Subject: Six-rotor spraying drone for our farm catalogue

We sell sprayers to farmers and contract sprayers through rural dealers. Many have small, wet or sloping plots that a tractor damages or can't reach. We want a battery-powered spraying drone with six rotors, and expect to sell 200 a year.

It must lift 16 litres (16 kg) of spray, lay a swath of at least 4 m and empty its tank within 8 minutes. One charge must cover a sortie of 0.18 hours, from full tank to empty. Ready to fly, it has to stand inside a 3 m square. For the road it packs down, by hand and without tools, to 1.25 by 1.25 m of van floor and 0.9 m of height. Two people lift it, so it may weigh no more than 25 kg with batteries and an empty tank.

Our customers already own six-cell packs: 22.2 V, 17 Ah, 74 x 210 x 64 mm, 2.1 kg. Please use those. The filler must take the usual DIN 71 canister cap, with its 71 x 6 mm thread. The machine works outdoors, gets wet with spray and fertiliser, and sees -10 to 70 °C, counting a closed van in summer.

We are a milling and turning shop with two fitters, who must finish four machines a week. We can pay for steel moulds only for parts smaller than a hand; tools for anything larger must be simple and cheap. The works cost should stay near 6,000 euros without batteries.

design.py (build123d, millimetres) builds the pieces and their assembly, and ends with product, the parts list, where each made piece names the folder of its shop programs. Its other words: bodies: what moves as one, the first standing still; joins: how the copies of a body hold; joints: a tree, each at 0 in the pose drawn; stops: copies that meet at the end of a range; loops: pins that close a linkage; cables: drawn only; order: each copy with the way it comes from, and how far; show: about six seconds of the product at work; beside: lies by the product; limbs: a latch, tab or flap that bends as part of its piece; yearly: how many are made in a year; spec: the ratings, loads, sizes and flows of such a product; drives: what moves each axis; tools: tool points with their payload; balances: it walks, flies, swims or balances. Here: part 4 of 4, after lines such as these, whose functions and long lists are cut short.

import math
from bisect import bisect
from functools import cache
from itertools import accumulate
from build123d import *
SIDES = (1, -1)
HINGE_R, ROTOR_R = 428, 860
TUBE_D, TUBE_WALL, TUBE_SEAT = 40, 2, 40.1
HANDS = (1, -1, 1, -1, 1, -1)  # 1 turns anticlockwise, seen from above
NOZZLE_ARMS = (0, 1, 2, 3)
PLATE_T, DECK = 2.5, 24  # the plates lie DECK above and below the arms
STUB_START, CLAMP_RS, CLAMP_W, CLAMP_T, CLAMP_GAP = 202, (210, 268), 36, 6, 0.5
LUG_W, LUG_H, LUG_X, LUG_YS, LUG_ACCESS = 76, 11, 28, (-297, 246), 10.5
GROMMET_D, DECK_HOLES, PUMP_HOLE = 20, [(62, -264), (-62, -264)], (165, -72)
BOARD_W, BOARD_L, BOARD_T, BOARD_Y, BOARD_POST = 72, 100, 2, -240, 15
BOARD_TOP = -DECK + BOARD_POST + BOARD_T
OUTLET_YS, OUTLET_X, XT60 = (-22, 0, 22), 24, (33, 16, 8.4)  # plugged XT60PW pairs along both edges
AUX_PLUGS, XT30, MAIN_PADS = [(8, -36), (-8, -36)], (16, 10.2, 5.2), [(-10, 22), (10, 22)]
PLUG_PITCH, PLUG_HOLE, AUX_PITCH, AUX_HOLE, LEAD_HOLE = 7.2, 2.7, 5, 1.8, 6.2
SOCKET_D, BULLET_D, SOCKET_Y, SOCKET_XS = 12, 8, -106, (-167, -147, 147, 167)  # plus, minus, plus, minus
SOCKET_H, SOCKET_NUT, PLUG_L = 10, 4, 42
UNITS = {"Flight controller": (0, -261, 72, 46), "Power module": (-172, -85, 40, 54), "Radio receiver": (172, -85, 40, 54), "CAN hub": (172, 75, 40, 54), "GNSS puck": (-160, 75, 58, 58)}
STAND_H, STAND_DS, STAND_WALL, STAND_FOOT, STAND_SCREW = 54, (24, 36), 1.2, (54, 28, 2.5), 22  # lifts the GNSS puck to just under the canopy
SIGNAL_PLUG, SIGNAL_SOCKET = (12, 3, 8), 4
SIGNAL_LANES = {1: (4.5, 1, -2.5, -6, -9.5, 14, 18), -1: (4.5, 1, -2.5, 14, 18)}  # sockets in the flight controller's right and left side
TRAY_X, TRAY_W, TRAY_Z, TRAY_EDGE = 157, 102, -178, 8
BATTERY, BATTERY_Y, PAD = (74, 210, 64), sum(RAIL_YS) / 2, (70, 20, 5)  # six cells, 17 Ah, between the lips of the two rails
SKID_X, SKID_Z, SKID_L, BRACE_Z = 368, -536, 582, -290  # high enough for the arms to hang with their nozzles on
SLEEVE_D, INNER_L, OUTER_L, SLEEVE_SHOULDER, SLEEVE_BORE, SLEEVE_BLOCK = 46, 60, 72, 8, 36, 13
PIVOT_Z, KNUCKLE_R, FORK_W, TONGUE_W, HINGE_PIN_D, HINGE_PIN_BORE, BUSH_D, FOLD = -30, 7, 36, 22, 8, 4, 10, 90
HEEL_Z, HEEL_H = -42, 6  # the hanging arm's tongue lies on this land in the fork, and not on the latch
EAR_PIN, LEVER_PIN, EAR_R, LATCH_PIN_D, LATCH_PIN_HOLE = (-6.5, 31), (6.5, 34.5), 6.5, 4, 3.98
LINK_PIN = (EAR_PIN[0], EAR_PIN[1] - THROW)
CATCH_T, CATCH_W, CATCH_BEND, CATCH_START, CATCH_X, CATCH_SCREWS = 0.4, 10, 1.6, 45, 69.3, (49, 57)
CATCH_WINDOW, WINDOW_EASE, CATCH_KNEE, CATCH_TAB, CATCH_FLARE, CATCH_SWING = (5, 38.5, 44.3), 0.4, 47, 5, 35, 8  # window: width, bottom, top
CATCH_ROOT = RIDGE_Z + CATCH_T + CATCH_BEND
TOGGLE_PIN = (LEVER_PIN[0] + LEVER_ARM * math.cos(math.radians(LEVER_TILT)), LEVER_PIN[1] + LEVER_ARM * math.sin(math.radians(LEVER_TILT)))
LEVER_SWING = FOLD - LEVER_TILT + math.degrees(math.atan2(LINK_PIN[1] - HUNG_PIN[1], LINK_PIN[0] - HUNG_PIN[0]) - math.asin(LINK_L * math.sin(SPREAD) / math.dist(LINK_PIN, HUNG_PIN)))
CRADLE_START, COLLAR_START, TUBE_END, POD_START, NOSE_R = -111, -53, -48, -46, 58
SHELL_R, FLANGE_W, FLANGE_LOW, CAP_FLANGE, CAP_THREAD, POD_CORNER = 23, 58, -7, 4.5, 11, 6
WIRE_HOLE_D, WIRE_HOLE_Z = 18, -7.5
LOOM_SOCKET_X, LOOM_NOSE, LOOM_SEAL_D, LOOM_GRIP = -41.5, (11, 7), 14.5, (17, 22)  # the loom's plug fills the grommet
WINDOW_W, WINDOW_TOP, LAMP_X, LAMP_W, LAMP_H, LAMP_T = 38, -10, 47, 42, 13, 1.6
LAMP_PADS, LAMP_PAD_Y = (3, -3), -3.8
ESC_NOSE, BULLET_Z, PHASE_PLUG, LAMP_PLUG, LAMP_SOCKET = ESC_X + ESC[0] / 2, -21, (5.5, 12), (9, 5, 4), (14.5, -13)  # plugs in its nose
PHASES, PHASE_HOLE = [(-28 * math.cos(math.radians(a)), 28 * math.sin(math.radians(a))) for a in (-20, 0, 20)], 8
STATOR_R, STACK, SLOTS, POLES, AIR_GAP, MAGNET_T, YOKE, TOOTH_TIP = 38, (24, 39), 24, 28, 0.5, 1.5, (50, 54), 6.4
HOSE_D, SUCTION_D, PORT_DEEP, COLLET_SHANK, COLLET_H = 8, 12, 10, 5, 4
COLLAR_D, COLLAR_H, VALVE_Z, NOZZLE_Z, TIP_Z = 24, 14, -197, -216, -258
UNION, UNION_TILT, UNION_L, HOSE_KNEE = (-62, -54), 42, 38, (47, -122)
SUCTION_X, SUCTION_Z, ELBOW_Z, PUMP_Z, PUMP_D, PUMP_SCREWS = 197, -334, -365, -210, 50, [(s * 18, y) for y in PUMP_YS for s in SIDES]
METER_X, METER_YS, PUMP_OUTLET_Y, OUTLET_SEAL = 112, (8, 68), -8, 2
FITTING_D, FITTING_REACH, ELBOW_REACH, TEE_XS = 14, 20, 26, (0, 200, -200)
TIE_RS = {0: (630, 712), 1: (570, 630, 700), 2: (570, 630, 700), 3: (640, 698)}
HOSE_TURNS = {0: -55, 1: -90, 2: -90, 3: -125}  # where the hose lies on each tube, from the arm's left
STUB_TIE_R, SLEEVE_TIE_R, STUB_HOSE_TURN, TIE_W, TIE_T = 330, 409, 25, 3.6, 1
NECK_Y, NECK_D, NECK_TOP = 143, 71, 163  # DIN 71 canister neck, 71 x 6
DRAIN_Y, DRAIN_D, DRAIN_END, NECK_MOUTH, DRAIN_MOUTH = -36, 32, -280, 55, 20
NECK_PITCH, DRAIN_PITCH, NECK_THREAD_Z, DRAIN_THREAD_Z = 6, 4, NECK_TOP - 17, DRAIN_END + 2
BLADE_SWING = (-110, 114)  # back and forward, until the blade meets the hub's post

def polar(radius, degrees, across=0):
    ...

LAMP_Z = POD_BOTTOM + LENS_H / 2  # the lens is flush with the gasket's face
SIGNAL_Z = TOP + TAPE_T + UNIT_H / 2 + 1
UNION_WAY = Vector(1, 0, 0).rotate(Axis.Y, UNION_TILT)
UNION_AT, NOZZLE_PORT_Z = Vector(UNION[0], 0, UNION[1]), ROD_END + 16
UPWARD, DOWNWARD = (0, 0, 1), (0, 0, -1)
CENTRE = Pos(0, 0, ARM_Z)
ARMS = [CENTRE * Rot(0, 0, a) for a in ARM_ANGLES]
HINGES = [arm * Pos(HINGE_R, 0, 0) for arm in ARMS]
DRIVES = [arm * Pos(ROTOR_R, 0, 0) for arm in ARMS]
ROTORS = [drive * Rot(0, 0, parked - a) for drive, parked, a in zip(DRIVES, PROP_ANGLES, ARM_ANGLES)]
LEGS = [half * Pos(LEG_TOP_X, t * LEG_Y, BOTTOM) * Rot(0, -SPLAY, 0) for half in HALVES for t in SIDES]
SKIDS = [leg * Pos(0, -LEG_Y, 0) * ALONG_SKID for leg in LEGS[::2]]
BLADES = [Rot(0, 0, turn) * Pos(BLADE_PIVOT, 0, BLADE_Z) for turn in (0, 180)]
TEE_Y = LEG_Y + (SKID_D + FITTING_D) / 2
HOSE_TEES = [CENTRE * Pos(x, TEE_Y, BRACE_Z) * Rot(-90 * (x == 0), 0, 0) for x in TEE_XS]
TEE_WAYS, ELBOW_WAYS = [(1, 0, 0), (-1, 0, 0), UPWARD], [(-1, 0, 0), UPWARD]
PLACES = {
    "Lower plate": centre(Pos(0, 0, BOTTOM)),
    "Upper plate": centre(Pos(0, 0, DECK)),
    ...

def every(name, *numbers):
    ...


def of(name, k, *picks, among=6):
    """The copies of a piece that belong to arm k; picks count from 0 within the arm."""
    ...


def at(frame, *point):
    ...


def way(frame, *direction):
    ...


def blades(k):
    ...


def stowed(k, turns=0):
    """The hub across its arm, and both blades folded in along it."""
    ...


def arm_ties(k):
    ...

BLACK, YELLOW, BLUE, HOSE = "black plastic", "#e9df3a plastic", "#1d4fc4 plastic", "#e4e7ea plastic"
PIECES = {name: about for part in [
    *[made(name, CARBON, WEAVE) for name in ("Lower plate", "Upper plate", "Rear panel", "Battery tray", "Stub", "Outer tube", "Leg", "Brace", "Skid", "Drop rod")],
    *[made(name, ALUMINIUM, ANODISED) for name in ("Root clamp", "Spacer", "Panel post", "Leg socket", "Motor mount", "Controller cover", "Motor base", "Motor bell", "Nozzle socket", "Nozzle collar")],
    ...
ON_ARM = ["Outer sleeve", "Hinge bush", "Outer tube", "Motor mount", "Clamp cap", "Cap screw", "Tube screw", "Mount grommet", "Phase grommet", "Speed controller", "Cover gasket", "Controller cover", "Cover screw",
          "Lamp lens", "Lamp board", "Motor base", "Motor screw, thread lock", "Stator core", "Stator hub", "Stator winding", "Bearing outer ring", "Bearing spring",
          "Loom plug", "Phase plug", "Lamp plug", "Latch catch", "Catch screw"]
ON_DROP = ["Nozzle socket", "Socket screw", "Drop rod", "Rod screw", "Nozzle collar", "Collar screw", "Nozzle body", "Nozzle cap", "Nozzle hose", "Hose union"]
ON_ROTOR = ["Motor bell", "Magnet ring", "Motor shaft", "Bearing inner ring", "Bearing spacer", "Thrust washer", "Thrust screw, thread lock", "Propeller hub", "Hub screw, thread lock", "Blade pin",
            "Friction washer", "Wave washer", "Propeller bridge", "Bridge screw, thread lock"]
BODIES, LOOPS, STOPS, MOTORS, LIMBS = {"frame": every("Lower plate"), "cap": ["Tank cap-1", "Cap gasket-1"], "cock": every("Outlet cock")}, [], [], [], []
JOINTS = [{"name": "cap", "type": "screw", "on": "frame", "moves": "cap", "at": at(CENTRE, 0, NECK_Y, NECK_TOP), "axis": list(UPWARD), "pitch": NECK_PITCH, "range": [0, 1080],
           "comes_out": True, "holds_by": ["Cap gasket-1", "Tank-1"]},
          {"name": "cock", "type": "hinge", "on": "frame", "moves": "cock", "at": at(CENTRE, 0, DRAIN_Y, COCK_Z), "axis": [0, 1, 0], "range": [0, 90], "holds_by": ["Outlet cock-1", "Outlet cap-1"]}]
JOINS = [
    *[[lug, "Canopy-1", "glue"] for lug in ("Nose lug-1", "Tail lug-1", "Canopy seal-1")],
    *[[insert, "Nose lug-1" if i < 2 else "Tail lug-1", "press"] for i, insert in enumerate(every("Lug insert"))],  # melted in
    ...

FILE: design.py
for k, (hinge, drive, rotor) in enumerate(zip(HINGES, DRIVES, ROTORS)):
    n, one = k + 1, lambda name, i=0: of(name, k)[i]
    released = {**stowed(k), f"catch {n}": CATCH_SWING}
    BODIES[f"arm {n}"] = [c for name in ON_ARM for c in of(name, k)] + of("Pinch screw", k, 2, 3) + of("Sleeve bolt", k, 1) + of("Sleeve nut", k, 1)
    BODIES[f"lever {n}"] = [one("Latch lever"), *of("Latch pin", k)]
    BODIES[f"link {n}"] = [one("Latch link")]
    BODIES[f"rotor {n}"] = [c for name in ON_ROTOR for c in of(name, k)]
    JOINTS += [
        {"name": f"latch {n}", "type": "hinge", "on": f"arm {n}", "moves": f"lever {n}", "at": at(hinge, LEVER_PIN[0], 0, LEVER_PIN[1]), "axis": way(hinge, 0, -1, 0), "range": [0, round(LEVER_SWING, 1)],
         "after": released, "holds_by": [one("Latch catch"), one("Latch lever")]},
        {"name": f"fold {n}", "type": "hinge", "on": "frame", "moves": f"arm {n}", "at": at(hinge, 0, 0, PIVOT_Z), "axis": way(hinge, 0, 1, 0), "range": [0, FOLD], "after": released},
        # the link doesn't turn all round: the lever lifts it 45 degrees, and the hanging arm leaves it 35 below its place
        {"name": f"toggle {n}", "type": "hinge", "on": "frame", "moves": f"link {n}", "at": at(hinge, LINK_PIN[0], 0, LINK_PIN[1]), "axis": way(hinge, 0, 1, 0)},
        {"name": f"rotor {n}", "type": "hinge", "on": f"arm {n}", "moves": f"rotor {n}", "at": at(drive, 0, 0, sum(STACK) / 2), "axis": list(UPWARD)},
    ]
    LOOPS.append({"between": [f"link {n}", f"lever {n}"], "at": at(hinge, TOGGLE_PIN[0], 0, TOGGLE_PIN[1]), "axis": way(hinge, 0, 1, 0)})
    LIMBS.append({"name": f"catch {n}", "of": one("Latch catch"), "box": [[CATCH_X - 1, -CATCH_W, CATCH_ROOT], [CATCH_X + CATCH_TAB, CATCH_W, CATCH_KNEE + CATCH_TAB]],
                  "at": at(hinge, CATCH_X, 0, CATCH_ROOT), "axis": way(hinge, 0, 1, 0), "range": [0, CATCH_SWING]})
    STOPS += [{"joint": f"latch {n}", "at": 0, "between": [one("Latch lever"), one("Latch catch")]}, {"joint": f"fold {n}", "at": FOLD, "between": [one("Outer sleeve"), one("Inner sleeve")]}]
    MOTORS.append({"joint": f"rotor {n}", "by": [one("Stator core"), one("Magnet ring")], "rated": 3, "peak": 6, "speed": 26400})  # the free speed; the propeller holds it to 3900 rpm and 110 N
    for i, blade in enumerate(blades(k)):
        BODIES[f"blade {n}{'ab'[i]}"] = [blade]
        JOINTS.append({"name": f"blade {n}{'ab'[i]}", "type": "hinge", "on": f"rotor {n}", "moves": f"blade {n}{'ab'[i]}", "at": at(rotor * BLADES[i], 0, 0, 0), "axis": list(UPWARD),
                       "range": sorted(HANDS[k] * end for end in BLADE_SWING), "holds_by": [one("Friction washer", 2 + i), blade]})
    JOINS += [
        [one("Stub"), one("Inner sleeve"), "clamp"], [one("Outer tube"), one("Outer sleeve"), "clamp"], [one("Outer tube"), one("Motor mount"), "clamp"], [one("Outer tube"), one("Clamp cap"), "clamp"],
        *[[one("Stub"), clamp, "clamp"] for clamp in of("Root clamp", k)],
        [one("Hinge bush"), one("Outer sleeve"), "press"], [one("Hinge clip"), one("Hinge pin"), "snap"],
        *[[pin, one("Latch lever"), "press"] for pin in of("Latch pin", k)],
        *[[grommet, one("Motor mount"), "press"] for grommet in of("Mount grommet", k) + of("Phase grommet", k)],
        [one("Speed controller"), one("Controller cover"), "glue"], [one("Lamp lens"), one("Motor mount"), "glue"], [one("Lamp board"), one("Lamp lens"), "glue"],
        *[[plug, one("Speed controller"), "press"] for plug in of("Loom plug", k) + of("Phase plug", k) + of("Lamp plug", k)],  # sprung contacts, pulled by hand
        [one("Stator hub"), one("Motor base"), "glue"], *[[bearing, one("Motor base"), how] for bearing, how in zip(of("Bearing outer ring", k), ("press", "glue"))],
        *[[bearing, one("Motor shaft"), "press"] for bearing in of("Bearing inner ring", k)],
        [one("Motor shaft"), one("Motor bell"), "press"], [one("Magnet ring"), one("Motor bell"), "glue"], *[[pin, one("Propeller hub"), "press"] for pin in of("Blade pin", k)],
    ]
    if k in NOZZLE_ARMS:
        BODIES[f"arm {n}"] += [f"{name}-{n}" for name in ON_DROP] + every("Release collet", 2 * k + 1, 2 * k + 2, 18 + k) + arm_ties(k)
        # the nozzle cap locks by a quarter-turn bayonet on a gasket
        JOINS += [[f"{a}-{n}", f"{b}-{n}", how] for a, b, how in (("Drop rod", "Nozzle socket", "glue"), ("Nozzle cap", "Nozzle body", "press"), ("Nozzle hose", "Nozzle body", "press"), ("Nozzle hose", "Hose union", "press"))]
        JOINS += [[f"Release collet-{2 * k + i}", f"Hose union-{n}", "press"] for i in (1, 2)] + [[tie, one("Outer tube"), "tie"] for tie in arm_ties(k)]


# ---- order of assembly
def put(names, source=None, travel=None):
    names = [names] if isinstance(names, str) else names
    return {"put": names, "from": list(source), "travel": travel} if source else {"put": names}


def group(name, source, travel, *steps):
    return [{"group": name, "steps": list(steps)}, put(f"@{name}", source, travel)]


def laid(names, how):
    return {"put": [names] if isinstance(names, str) else names, "in_place": how}


def drive_steps(k):
    n, part = k + 1, lambda name, *picks: of(name, k, *picks)
    bearing = lambda i: part("Bearing outer ring", i) + part("Bearing inner ring", i)
    return [
        put(part("Motor mount")), put(part("Mount grommet"), way(ARMS[k], -1, 0, 0), 70), put(part("Phase grommet"), UPWARD, 10),
        *group(f"motor {n}", UPWARD, 30, put(part("Motor base")), put(bearing(0), DOWNWARD, 15), put(part("Bearing spacer"), UPWARD, 30), put(part("Bearing spring"), UPWARD, 15), put(bearing(1), UPWARD, 15),
               put(part("Stator hub") + part("Stator core") + part("Stator winding"), UPWARD, 30),
               *group(f"bell {n}", UPWARD, 40, put(part("Motor bell")), put(part("Motor shaft"), UPWARD, 50), put(part("Magnet ring"), DOWNWARD, 40)),
               put(part("Thrust washer"), DOWNWARD, 10), put(part("Thrust screw, thread lock"), DOWNWARD, 20)),  # before the upper bearing's bond cures
        put(part("Motor screw, thread lock"), DOWNWARD, 50),
        *group(f"lamp {n}", DOWNWARD, 20, put(part("Lamp lens")), put(part("Lamp board"), way(ARMS[k], -1, 0, 0), 10)),
        # the leads reach their sockets while the cover hangs 30 under the bay
        *group(f"cover {n}", DOWNWARD, 30, put(part("Controller cover")), put(part("Cover gasket"), UPWARD, 10), put(part("Speed controller"), UPWARD, 10),
               put(part("Phase plug") + part("Lamp plug"), way(ARMS[k], 1, 0, 0), 10)),
        put(part("Cover screw"), DOWNWARD, 20), put(part("Loom plug"), way(ARMS[k], -1, 0, 0), 80),
    ]


def arm_steps(k):
    n, part = k + 1, lambda name, *picks: of(name, k, *picks)
    out, back, left, right = (way(ARMS[k], *v) for v in ((1, 0, 0), (-1, 0, 0), (0, 1, 0), (0, -1, 0)))
    return [
        put(part("Inner sleeve")),
        *group(f"outer half {n}", out, 20, put(part("Outer sleeve")), put(part("Hinge bush"), right, 40)),
        put(part("Hinge pin"), left, 50), put(part("Hinge clip"), DOWNWARD, 12),
        put(part("Latch catch"), UPWARD, 10), put(part("Catch screw"), UPWARD, 10),
        {"put": part("Latch lever"), "path": [way(ARMS[k], -2, 0, 0), [0, 0, 30]]}, put(part("Latch pin", 0), left, 40), put(part("Latch link"), UPWARD, 20), put(part("Latch pin", 1), left, 40),
        # the eccentric is then turned inward, 0.3 past the last play (about 35 degrees, 25 N at the lever's tip), and locked
        put(part("Latch eccentric"), left, 40), put(part("Eccentric nut"), right, 15),
        put(part("Stub"), back, 60), put(part("Outer tube"), out, 70),
        put(part("Sleeve bolt"), left, 55), put(part("Sleeve nut"), right, 12), put(part("Pinch screw"), left, 35),
        put(part("Root clamp", 1), back, 80), put(part("Root clamp", 0), back, 20), put(part("Key screw"), DOWNWARD, 15), put(part("Clamp bolt"), UPWARD, 35),
        *group(f"drive {n}", out, 70, *drive_steps(k)),
        put(part("Clamp cap"), UPWARD, 30), put(part("Cap screw") + part("Tube screw"), UPWARD, 35),
    ]


def propeller_steps(k):
    part = lambda name, *picks: of(name, k, *picks)
    return [*group(f"propeller {k + 1}", UPWARD, 20, put(part("Propeller hub")), put(part("Blade pin"), UPWARD, 25), put(part("Friction washer", 0, 1), UPWARD, 20), put(blades(k), UPWARD, 30),
                   put(part("Friction washer", 2, 3), UPWARD, 10), put(part("Wave washer"), UPWARD, 10), put(part("Propeller bridge"), UPWARD, 10), put(part("Bridge screw, thread lock"), UPWARD, 20)),
            put(part("Hub screw, thread lock"), UPWARD, 40)]


def nozzle_steps(k):
    n, slant = k + 1, way(ARMS[k], *-UNION_WAY)
    return [
        put(f"Nozzle socket-{n}", DOWNWARD, 10), put(f"Socket screw-{n}", DOWNWARD, 75), put(f"Drop rod-{n}", DOWNWARD, 40), put(f"Rod screw-{n}", way(ARMS[k], -1, 0, 0), 10),
        put(f"Nozzle collar-{n}", DOWNWARD, 20), *group(f"nozzle {n}", DOWNWARD, 25, put(f"Nozzle body-{n}"), put(f"Release collet-{18 + k}", UPWARD, 8)),
        put(f"Collar screw-{n}", way(ARMS[k], 0, -1, 0), 15), put(f"Nozzle cap-{n}", DOWNWARD, 20), laid(f"Nozzle hose-{n}", "threaded"),
        *group(f"union {n}", slant, 15, put(f"Hose union-{n}"), put(f"Release collet-{2 * k + 1}", way(ARMS[k], *UNION_WAY), 8), put(f"Release collet-{2 * k + 2}", slant, 8)),
    ]


def bolted(*numbers):
    """Cross bolts of the landing gear, each with its nut."""
    return [step for i in numbers for step in (put(f"Gear bolt-{i}", way(PLACES["Gear bolt"][i - 1], *UPWARD), 40), put(f"Gear nut-{i}", way(PLACES["Gear nut"][i - 1], *UPWARD), 10))]


def tray_steps(j):
    part = lambda name, *picks: of(name, j, *picks, among=2)
    return [put(part("Battery tray")), put(part("Leg grommet") + part("Tray rail", 0), UPWARD, 10), put(part("Tray screw", 0, 1), UPWARD, 15), put(part("Tray nut"), DOWNWARD, 10)]


def gear_steps():
    steps = []
    for i, leg in enumerate(LEGS):
        steps += [put(f"Leg-{i + 1}", way(leg, *DOWNWARD), 175), *bolted(i + 1)]
    for j, (a, b) in enumerate(((1, 4), (2, 3))):
        steps += [put([f"Left brace clamp-{a}", f"Right brace clamp-{b}"], (0, -1, 0), 20), put(f"Brace-{j + 1}", (0, 1, 0), 25),
                  put([f"Right brace clamp-{a}", f"Left brace clamp-{b}"], (0, 1, 0), 20), *bolted(3 + 2 * a, 4 + 2 * a, 3 + 2 * b, 4 + 2 * b)]
    for j, skid in enumerate(SKIDS):
        ends = [way(skid, 0, 0, s) for s in SIDES]
        parts = [step for i, end in enumerate(ends) for step in (put(f"Skid tee-{2 * j + i + 1}", end, 280), *bolted(13 + 4 * j + 2 * i), put(f"Foam sleeve-{2 * j + i + 1}", end, 220), put(f"Skid plug-{2 * j + i + 1}", end, 20))]
        steps += [*group(f"skid {j + 1}", way(LEGS[2 * j], *DOWNWARD), 35, put(f"Skid-{j + 1}"), *parts), *bolted(14 + 4 * j, 16 + 4 * j)]
    return steps


ORDER = [
    put("Lower plate-1"), put("Plate grommet-1", UPWARD, 10), put(every("Battery socket"), UPWARD, 20), put(every("Socket nut"), DOWNWARD, 15),
    put(every("Spacer") + every("Panel post") + every("Board post"), UPWARD, 10), put(every("Lower plate screw") + every("Post screw"), DOWNWARD, 15),
    put("Belly cover-1", DOWNWARD, 20), put(every("Belly screw"), DOWNWARD, 15), put(every("Belly nut"), UPWARD, 12),
    put(every("Leg socket") + every("Hanger"), DOWNWARD, 20), put(every("Leg socket screw") + every("Hanger screw")[:8], UPWARD, 20),
    *group("board", UPWARD, 50, put("Distribution board-1"), put(every("Motor plug") + every("Auxiliary plug"), UPWARD, 10)), put(every("Board screw"), UPWARD, 15),
    *[step for k in range(6) for step in (*group(f"arm {k + 1} built", UPWARD, 60, *arm_steps(k)), put(of("Lower clamp screw", k), DOWNWARD, 15))],
    *group("deck", UPWARD, 30, put("Upper plate-1"), put(every("Plate grommet", 2, 3) + every("GNSS stand"), UPWARD, 10), put(every("Stand screw"), UPWARD, 15), put(every("Stand nut"), DOWNWARD, 10)),
    put(every("Upper clamp screw") + every("Upper plate screw"), UPWARD, 15),
    put("Rear panel-1", (0, 1, 0), 15), put(every("Panel screw"), (0, 1, 0), 15), put("Warning label-1", (0, 1, 0), 10),
    *group("pump tray", DOWNWARD, 20, *tray_steps(0), put("Pump-1", DOWNWARD, 10), put(every("Pump screw"), UPWARD, 15), put("Release collet-22", (0, 1, 0), 8), put("Delivery hose-1", (0, 1, 0), 15),
           *group("meter", (0, 1, 0), 20, put("Flowmeter-1"), put("Release collet-23", (0, -1, 0), 8), put("Release collet-24", (0, 1, 0), 8))),
    *group("left tray", DOWNWARD, 20, *tray_steps(1)),
    put(every("Tray rail", 2, 4), DOWNWARD, 20), put(every("Tray screw", 3, 4, 7, 8) + every("Hanger screw")[8:], DOWNWARD, 20), put(every("Battery pad"), UPWARD, 10),
    put(every("Rail pad", 1, 2, 5, 6), (0, 1, 0), 5), put(every("Rail pad", 3, 4, 7, 8), (0, -1, 0), 5),
    *gear_steps(),
    put("Tank-1", UPWARD, 330), *[{"put": [bracket], "path": [[s * 15, 0, 0], [0, 0, 80]]} for bracket, s in zip(every("Tank bracket"), SIDES)], put(every("Bracket screw"), UPWARD, 20),
    {"group": "outlet", "steps": [put(["Outlet cap-1", "Outlet cock-1"]), put("Outlet gasket-1", UPWARD, 40)]},
    {**put("@outlet", DOWNWARD, 36), "lead": DRAIN_PITCH, "at": at(CENTRE, 0, DRAIN_Y, DRAIN_END)},
    put("Suction collet-1", (1, 0, 0), 10), put("Suction collet-4", DOWNWARD, 10),
    *group("riser", DOWNWARD, 20, put("Suction elbow-1"), put("Suction collet-2", (-1, 0, 0), 10), put("Suction collet-3", UPWARD, 10), put("Riser hose-1", UPWARD, 20)),
    laid("Suction hose-1", "threaded"),  # bowed between its two ports and pushed home
    *[step for i, tee in enumerate(HOSE_TEES) for step in group(f"tee {i + 1}", (0, 1, 0), 20, put(f"Hose tee-{i + 1}"), *[put(f"Release collet-{9 + 3 * i + j}", way(tee, *port), 8) for j, port in enumerate(TEE_WAYS)])],
    *[step for k in NOZZLE_ARMS for step in nozzle_steps(k)],
    laid(every("Brace tie") + every("Arm tie") + every("Sleeve tie"), "tied"),
    put(every("Damping pad"), UPWARD, 10), put([f"{name}-1" for name in UNITS], UPWARD, 20),
    put(every("Signal plug")[:len(SIGNAL_LANES[1])], (1, 0, 0), 10), put(every("Signal plug")[len(SIGNAL_LANES[1]):], (-1, 0, 0), 10),
    *group("canopy", UPWARD, 260, put("Canopy-1"), put("Canopy seal-1", DOWNWARD, 20), *[step for i, (lug, y) in enumerate(zip(("Nose lug-1", "Tail lug-1"), LUG_YS)) for step in group(
        lug.lower()[:-2], (0, -math.copysign(1, y), 0), 30, put(lug), put(every("Lug insert", 2 * i + 1, 2 * i + 2), DOWNWARD, 10))]),
    put(every("Lug screw"), DOWNWARD, 70),
    put("Filler screen-1", UPWARD, 60), {**put(["Tank cap-1", "Cap gasket-1"], UPWARD, 30), "lead": NECK_PITCH, "at": at(CENTRE, 0, NECK_Y, NECK_TOP)},
    *[step for k in range(6) for step in propeller_steps(k)],
    {"put": every("Battery"), "path": [[0, 0, 12], [0, 230, 0]]}, laid(every("Battery strap"), "tied"), put(every("Battery plug"), DOWNWARD, 20),
    put(every("Blade holder"), UPWARD, 20),
]


# ---- cables and hoses
WIRE_D, SIGNAL_D, THIN_D, LEAD_D, SHEATH_D = 4, 3, 2, 8, 10  # 12 AWG, three-core, 20 AWG, 6 AWG, braided sleeve
RED_WIRE, BLACK_WIRE, GREY_WIRE = "#b3231c rubber", "black rubber", "#55585c rubber"
WIRE_GAP, HINGE_WIRE_Z, SLACK_WAVE, DECK_WIRE_Z, SHEATH_ENDS = 4.5, -10, (30, 13), 35, (-50, 60)
PLUG_END, PLUG_Z = OUTLET_X + XT60[0], BOARD_TOP + XT60[2] / 2
DROP_X = TRAY_X + TRAY_W / 2 + 8  # where the pump's leads pass the tray
CORRIDORS = [  # on the right: arm, height between the plates, and the way to its stub
    (5, -15, [(62, -161)]), (0, -6, [(70, -172), (135, -128), (140, -20)]), (1, 3, [(70, -172), (108, -140), (106, 100)])]


def on(body, frame, *points):
    return [(body, (frame * Pos(*point)).position) for point in points]


def fixed(*points):
    return on("frame", CENTRE, *points)


def mirrored(corners):
    """The same way on the left side."""
    other = lambda body: body if body == "frame" else f"arm {(4 - int(body[-1])) % 6 + 1}"
    return [(other(body), Vector(-p.X, p.Y, p.Z)) for body, p in corners]


def cable(d, finish, corners, bend=4):
    """Straight from corner to corner, with each corner rounded to bend diameters."""
    points = [p for _, p in corners]
    ways = [(b - a).normalized() for a, b in zip(points, points[1:])]
    wanted = [0, *(bend * d * math.tan(math.radians(a.get_angle(b)) / 2) for a, b in zip(ways, ways[1:])), 0]
    room = [1, *(min(1, (b - a).length / max(u + v, 1e-6)) for a, b, u, v in zip(points, points[1:], wanted, wanted[1:])), 1]
    through = []
    for i, (body, point) in enumerate(corners):
        back = wanted[i] * min(room[i], room[i + 1])
        come, go = ways[max(i - 1, 0)], ways[min(i, len(ways) - 1)]
        turn = math.radians(come.get_angle(go))
        crown = [(point + (go - come).normalized() * back * math.tan(turn / 4), (come + go).normalized())] if turn > 0.9 else []
        for place, heading in ((point - come * back, come), *crown, (point + go * back, go)):
            if not through or (place - Vector(through[-1][1])).length > 0.8:
                through.append([body, [round(v, 2) for v in place], [round(v, 4) for v in heading]])
    return {"d": d, "finish": finish, "through": through}


def along_arm(k, mouth, lane):
    """Bundled under the cross bolts and over the hinge, then in waves for slack to the loom's plug; lane is its place in the bundle."""
    arm, (long, high), (y, z) = f"arm {k + 1}", SLACK_WAVE, lane
    waves = [(HINGE_R + (2.5 + i) * long, y, z + (high * (-1) ** (i + 1) if i else HINGE_WIRE_Z)) for i in range(7)]
    return (on("frame", ARMS[k], (STUB_START - 24, *mouth), (CLAMP_RS[1] + 15, *mouth), *[(HINGE_R - x, y, z + HINGE_WIRE_Z) for x in (65, 20)])
            + on(arm, ARMS[k], (HINGE_R + 20, y, z + HINGE_WIRE_Z), *waves, (HINGE_R + 9.5 * long, y, z + WIRE_HOLE_Z))
            + on(arm, DRIVES[k], (TUBE_END - 1.6 - LOOM_GRIP[1], y, z + WIRE_HOLE_Z)))


def sheath(k):
    """Over the bundle where it bends; it slides into the outer tube with it as the arm is raised."""
    return on("frame", HINGES[k], *[(x, 0, HINGE_WIRE_Z) for x in (SHEATH_ENDS[0], -20)]) + on(f"arm {k + 1}", HINGES[k], *[(x, 0, HINGE_WIRE_Z) for x in (20, SHEATH_ENDS[1])])


def controller_plug(side, lane):
    x, y, wide, _ = UNITS["Flight controller"]
    return (x + side * (wide / 2 + SIGNAL_PLUG[0] - SIGNAL_SOCKET), y + SIGNAL_LANES[side][lane], SIGNAL_Z)


def to_controller(hole_at, lane):
    """From under a hole in the upper plate to a plug in the flight controller's side."""
    return fixed((*hole_at, 11), (*hole_at, SIGNAL_Z), controller_plug(1, lane))


def drive_cables():
    cables, (hole_x, hole_y) = [], DECK_HOLES[0]
    for i, ((k, z, corridor), outlet) in enumerate(zip(CORRIDORS, OUTLET_YS[::-1])):
        ways = []
        for s in SIDES:
            y, level, swing = BOARD_Y + outlet + s * PLUG_PITCH / 2, z + s * WIRE_GAP / 2, PLUG_END + 15 + 3 * i
            start = fixed((PLUG_END, y, PLUG_Z), (swing, y, PLUG_Z), *[(swing, -212, level)] * (i > 0), *[(*p, level) for p in corridor])
            ways.append((WIRE_D, (RED_WIRE, BLACK_WIRE)[::s], start + along_arm(k, (-6.5, max(level, -10 + s * WIRE_GAP / 2)), (s * 2.2, -1.2))))
        hole_at = (hole_x - 3.5 + 3.5 * i, hole_y + 4.5)
        start = to_controller(hole_at, i)[::-1] + fixed((hole_at[0], -225, 11), *[(*p, 13 + 3.2 * i) for p in corridor])
        ways.append((SIGNAL_D, 2 * [GREY_WIRE], start + along_arm(k, (6.5, 8), (0, 2.4))))
        cables += [cable(d, finish, side, 3.5) for d, finishes, corners in ways for finish, side in zip(finishes, (corners, mirrored(corners)))]
    for k, drive in enumerate(DRIVES):  # in each bay the leads lie in loops, long enough to lower the cover
        bay, plug, pad_z = lambda *points: on(f"arm {k + 1}", drive, *points), ESC_NOSE + PHASE_PLUG[1], LAMP_Z + LAMP_PAD_Y
        cables.append(cable(SHEATH_D, "black fabric", sheath(k)))
        cables += [cable(WIRE_D, BLACK_WIRE, bay((x, y, STACK[0] - 5), (x, y, -2.5), (plug + 13, y, 4), (plug + 13, y, BULLET_Z), (plug, y, BULLET_Z)), 3) for x, y in PHASES]
        for s, y, finish in zip(SIDES, LAMP_PADS, (RED_WIRE, BLACK_WIRE)):
            lane, z = LAMP_SOCKET[0] + 1.2 * s, LAMP_SOCKET[1]
            cables.append(cable(1.2, finish, bay((ESC_NOSE + LAMP_PLUG[0] - SIGNAL_SOCKET, lane, z), (24, lane, z), (28, lane - 1.5, -3), (40.5, lane - 1.5, -3), (40.5, y, pad_z), (LAMP_X - LAMP_T, y, pad_z)), 3))
    return cables


def supply_cables():
    pack_z, top = TRAY_Z + PAD[2] + BATTERY[2] / 2 + 4, 18
    rise = lambda x: [(x, SOCKET_Y, -DECK + SOCKET_H), (x, SOCKET_Y, top)]
    loop = [(SOCKET_Y, -DECK - PLUG_L), (SOCKET_Y, -DECK - PLUG_L - 14), (SOCKET_Y - 34, -108), (SOCKET_Y - 18, pack_z), (BATTERY_Y - BATTERY[1] / 2, pack_z)]  # slack, to pull the plug
    cables = [cable(LEAD_D, finish, fixed(*[(x, *p) for p in loop]), 3) for x, finish in zip(SOCKET_XS, 2 * (RED_WIRE, BLACK_WIRE))]
    for (x, y), socket, finish in zip(MAIN_PADS, SOCKET_XS[::3], (RED_WIRE, BLACK_WIRE)):
        s = math.copysign(1, x)
        cables.append(cable(LEAD_D, finish, fixed(*rise(socket), (s * 122, -150, top - 5), (s * 60, -176, top - 5), (x, BOARD_Y + y, top), (x, BOARD_Y + y, BOARD_TOP)), 3))
    cables.append(cable(LEAD_D, BLACK_WIRE, fixed(*rise(SOCKET_XS[1]), (-100, -140, top - 5), (-50, -168, top - 5), (50, -168, top - 5), (100, -140, top - 5), *rise(SOCKET_XS[2])[::-1]), 3))
    return cables


def to_pump(lane, *end):
    """Along the right side, down through the lower plate and past the battery."""
    x, y = PUMP_HOLE[0] + lane, PUMP_HOLE[1]
    return fixed((72 + lane, -176, 20), (125 + lane, -150, 20), (130 + lane, y, 4), (x, y, 4), (x, y, -60), (DROP_X, 20 + lane, -90), *end)


def deck_cables():
    (hole_x, hole_y), (aux_x, aux_y), z = DECK_HOLES[0], AUX_PLUGS[0], DECK_WIRE_Z
    face = lambda name, way, lane=0: (UNITS[name][0] + lane, UNITS[name][1] + way * UNITS[name][3] / 2, z)
    puck = (UNITS["GNSS puck"][0], UNITS["GNSS puck"][1] - UNITS["GNSS puck"][3] / 2, z + STAND_H)
    pump = lambda lane: [(DROP_X, 20 + lane, PUMP_Z), (TRAY_X + PUMP_D / 2, 20 + lane, PUMP_Z)]
    meter = [(DROP_X, sum(METER_YS) / 2, PUMP_Z - 42), (METER_X, sum(METER_YS) / 2, PUMP_Z - 42), (METER_X, sum(METER_YS) / 2, PUMP_Z - 15)]
    cables = [
        cable(SIGNAL_D, GREY_WIRE, to_controller((hole_x - 2, hole_y), 3)[::-1] + fixed((hole_x + 8, -228, 11)) + to_pump(-2, *pump(-2)), 3.5),
        cable(SIGNAL_D, GREY_WIRE, to_controller((hole_x + 2, hole_y), 4)[::-1] + fixed((hole_x + 12, -228, 11)) + to_pump(1.5, *meter), 3.5),
        cable(4, BLACK_WIRE, fixed(controller_plug(-1, -2), (-122, -247, z), (-164, -150, z), face("Power module", -1, 8))),
        cable(SIGNAL_D, GREY_WIRE, fixed(controller_plug(1, -2), (124, -247, z), (172, -150, z), face("Radio receiver", -1))),
        cable(SIGNAL_D, GREY_WIRE, fixed(controller_plug(1, -1), (118, -243, z), (142, -160, z), (142, -10, z), (172, 20, z), face("CAN hub", -1))),
        cable(SIGNAL_D, GREY_WIRE, fixed(controller_plug(-1, -1), (-118, -243, z), (-142, -160, z), (-142, -20, z), (puck[0], 20, z), (puck[0], 20, puck[2]), puck)),
    ]
    for s, finish in zip(SIDES, (RED_WIRE, BLACK_WIRE)):
        plug = lambda x: [(x + s * AUX_PITCH / 2, BOARD_Y + aux_y, z) for z in (BOARD_TOP + XT30[0], 17 - s)]
        hole_at = (-hole_x + 1.2 * s, hole_y - 4)
        cables.append(cable(THIN_D, finish, fixed(*plug(aux_x), (40, -236 - s, 19)) + to_pump(-5.7 + 1.1 * s, *pump(-5.7 + 1.1 * s)), 3.5))
        cables.append(cable(THIN_D, finish, fixed(*plug(-aux_x), (*hole_at, 17 - s), (*hole_at, z), (-128 + 1.2 * s, -250, z), (-176 + 1.2 * s, -150, z), face("Power module", -1, -4 + 1.2 * s)), 3.5))
    return cables


def hoses():
    mouth, side_x, lie = FITTING_REACH + COLLET_H - 2, TEE_XS[1], (TUBE_D + HOSE_D) / 2
    beside = lambda r, turn, out=lie: (r, *polar(out, turn))
    inlet = UNION_AT - UNION_WAY * (UNION_L / 2 + COLLET_H - 2)
    under = -SHELL_R - HOSE_D / 2 - 1.5
    to_union = lambda k: on(f"arm {k + 1}", DRIVES[k], (CRADLE_START - 10, 0, under), inlet - UNION_WAY * (inlet.Z - under) / UNION_WAY.Z, inlet)
    tied = lambda k: on(f"arm {k + 1}", ARMS[k], *[beside(r, HOSE_TURNS[k]) for r in (TIE_RS[k][0] - 14, *TIE_RS[k][1:-1], TIE_RS[k][-1] + 8)])
    on_sleeve = (SLEEVE_D + HOSE_D) / 2
    ways = [  # between the tees; along a side arm, with a loop behind its hinge for the fold; under a rear arm
        fixed((mouth, TEE_Y, BRACE_Z), (side_x - mouth, TEE_Y, BRACE_Z)),
        fixed((side_x + mouth, TEE_Y, BRACE_Z), (side_x + mouth + 28, TEE_Y + 1, BRACE_Z), (262, 100, -170), (298, 58, -60), (300, *polar(lie, STUB_HOSE_TURN)))
        + on("frame", ARMS[0], beside(STUB_TIE_R + 8, STUB_HOSE_TURN), *[beside(r, STUB_HOSE_TURN, on_sleeve) for r in (HINGE_R - INNER_L - 6, SLEEVE_TIE_R + 10)])
        + on("arm 1", ARMS[0], (HINGE_R + 30, 40, 0), (HINGE_R + 70, 108, -50), (HINGE_R + 125, 98, -52), (HINGE_R + 160, 18, -24)) + tied(0) + to_union(0),
        fixed((side_x, TEE_Y, BRACE_Z + mouth), (side_x, TEE_Y, -235), (220, 110, -190), (214, 200, -110)) + on("frame", ARMS[1], (STUB_TIE_R, 0, HEEL_Z - 10), (HINGE_R - 30, 0, HEEL_Z - 10))
        + on("arm 2", ARMS[1], (HINGE_R + 80, 0, HEEL_Z - 10)) + tied(1) + to_union(1),
    ]
    feed = fixed((METER_X, METER_YS[1] + COLLET_H - 2, PUMP_Z), (METER_X, 145, PUMP_Z), (0, 145, BRACE_Z), (0, TEE_Y + mouth, BRACE_Z))
    return [cable(HOSE_D, HOSE, corners, 3.4) for corners in [feed, *ways, *map(mirrored, ways)]]


product = {
    "name": "Hexacopter agricultural spraying drone",
    "yearly": 200,
    "pieces": PIECES,
    "bodies": BODIES,
    "joins": JOINS,
    "joints": JOINTS,
    "loops": LOOPS,
    "stops": STOPS,
    "limbs": LIMBS,
    "drives": MOTORS,
    "tools": [{"on": "Tank-1", "at": at(CENTRE, 0, 0, -60), "payload_kg": 16}],
    "balances": True,
    "beside": every("Blade holder"),
    # 44.4 V: two 6S packs in series, by 6 AWG leads and 8 mm bullets of 300 A, to the varnished distribution board.
    #   100 A hovering with a full tank, 45 A with an empty one, 290 A for seconds; each pack's own board trips on a short circuit.
    #   Six XT60 outlets, 17 A hovering and 48 A peak each (110 N; the controllers measure it and limit it there): 12 AWG pairs through the arms to the loom plugs.
    #   Two fused XT30 outlets: the pump with its own driver, 1.4 A, and the power module, 0.4 A.
    # Motors: three 12 AWG phase leads each, plugged into the speed controller, 31 A rated and 63 A peak; sensorless, so no encoder, and braked electrically.
    # 5 V, 3 A: power module to flight controller, which feeds the receiver, the flowmeter, the CAN hub and the GNSS puck.
    # 5 V, 0.1 A: each speed controller to its lamp board.
    # Signals: a three-core lead from the flight controller to each speed controller, the pump and the flowmeter.
    # Stop: the pilot disarms by radio; pulling a battery plug isolates the machine.
    "cables": drive_cables() + supply_cables() + deck_cables() + hoses(),
    "order": ORDER,
    "show": [
        {"light": True, "seconds": 0.2},
        {"move": {f"rotor {k + 1}": stowed(k, 3)[f"rotor {k + 1}"] for k in range(6)}, "seconds": 3, "steady": True},
        {"move": {joint: value for k in range(6) for joint, value in stowed(k, 3).items() if "blade" in joint}, "seconds": 1},
        {"move": {f"catch {k + 1}": CATCH_SWING for k in range(6)}, "seconds": 0.2},
        {"move": {f"latch {k + 1}": round(LEVER_SWING - 1) for k in range(6)}, "seconds": 2},
    ],
    "spec": {
        "grams": 17700,  # 13.5 kg empty, and two packs
        "volts": 44.4, "watts": 3200, "run_hours": 0.18,  # the mean of a sortie, from a full tank to an empty one
        "use": "outdoor", "celsius": [-10, 70],
        "flows": [
            {"of": "water", "bar": 0.05, "in": at(CENTRE, 0, DRAIN_Y, DRAIN_END + 1), "out": at(CENTRE, METER_X, METER_YS[1] - PORT_DEEP - 2, PUMP_Z), "bore": 5, "open": {"cock": 0}, "shut": {"cock": 90}},
            {"of": "water", "bar": 3, "in": at(DRIVES[0], *(UNION_AT - UNION_WAY * 6)), "out": at(DRIVES[0], 0, 0, TIP_Z + 8), "bore": 4},
        ],
    },
}
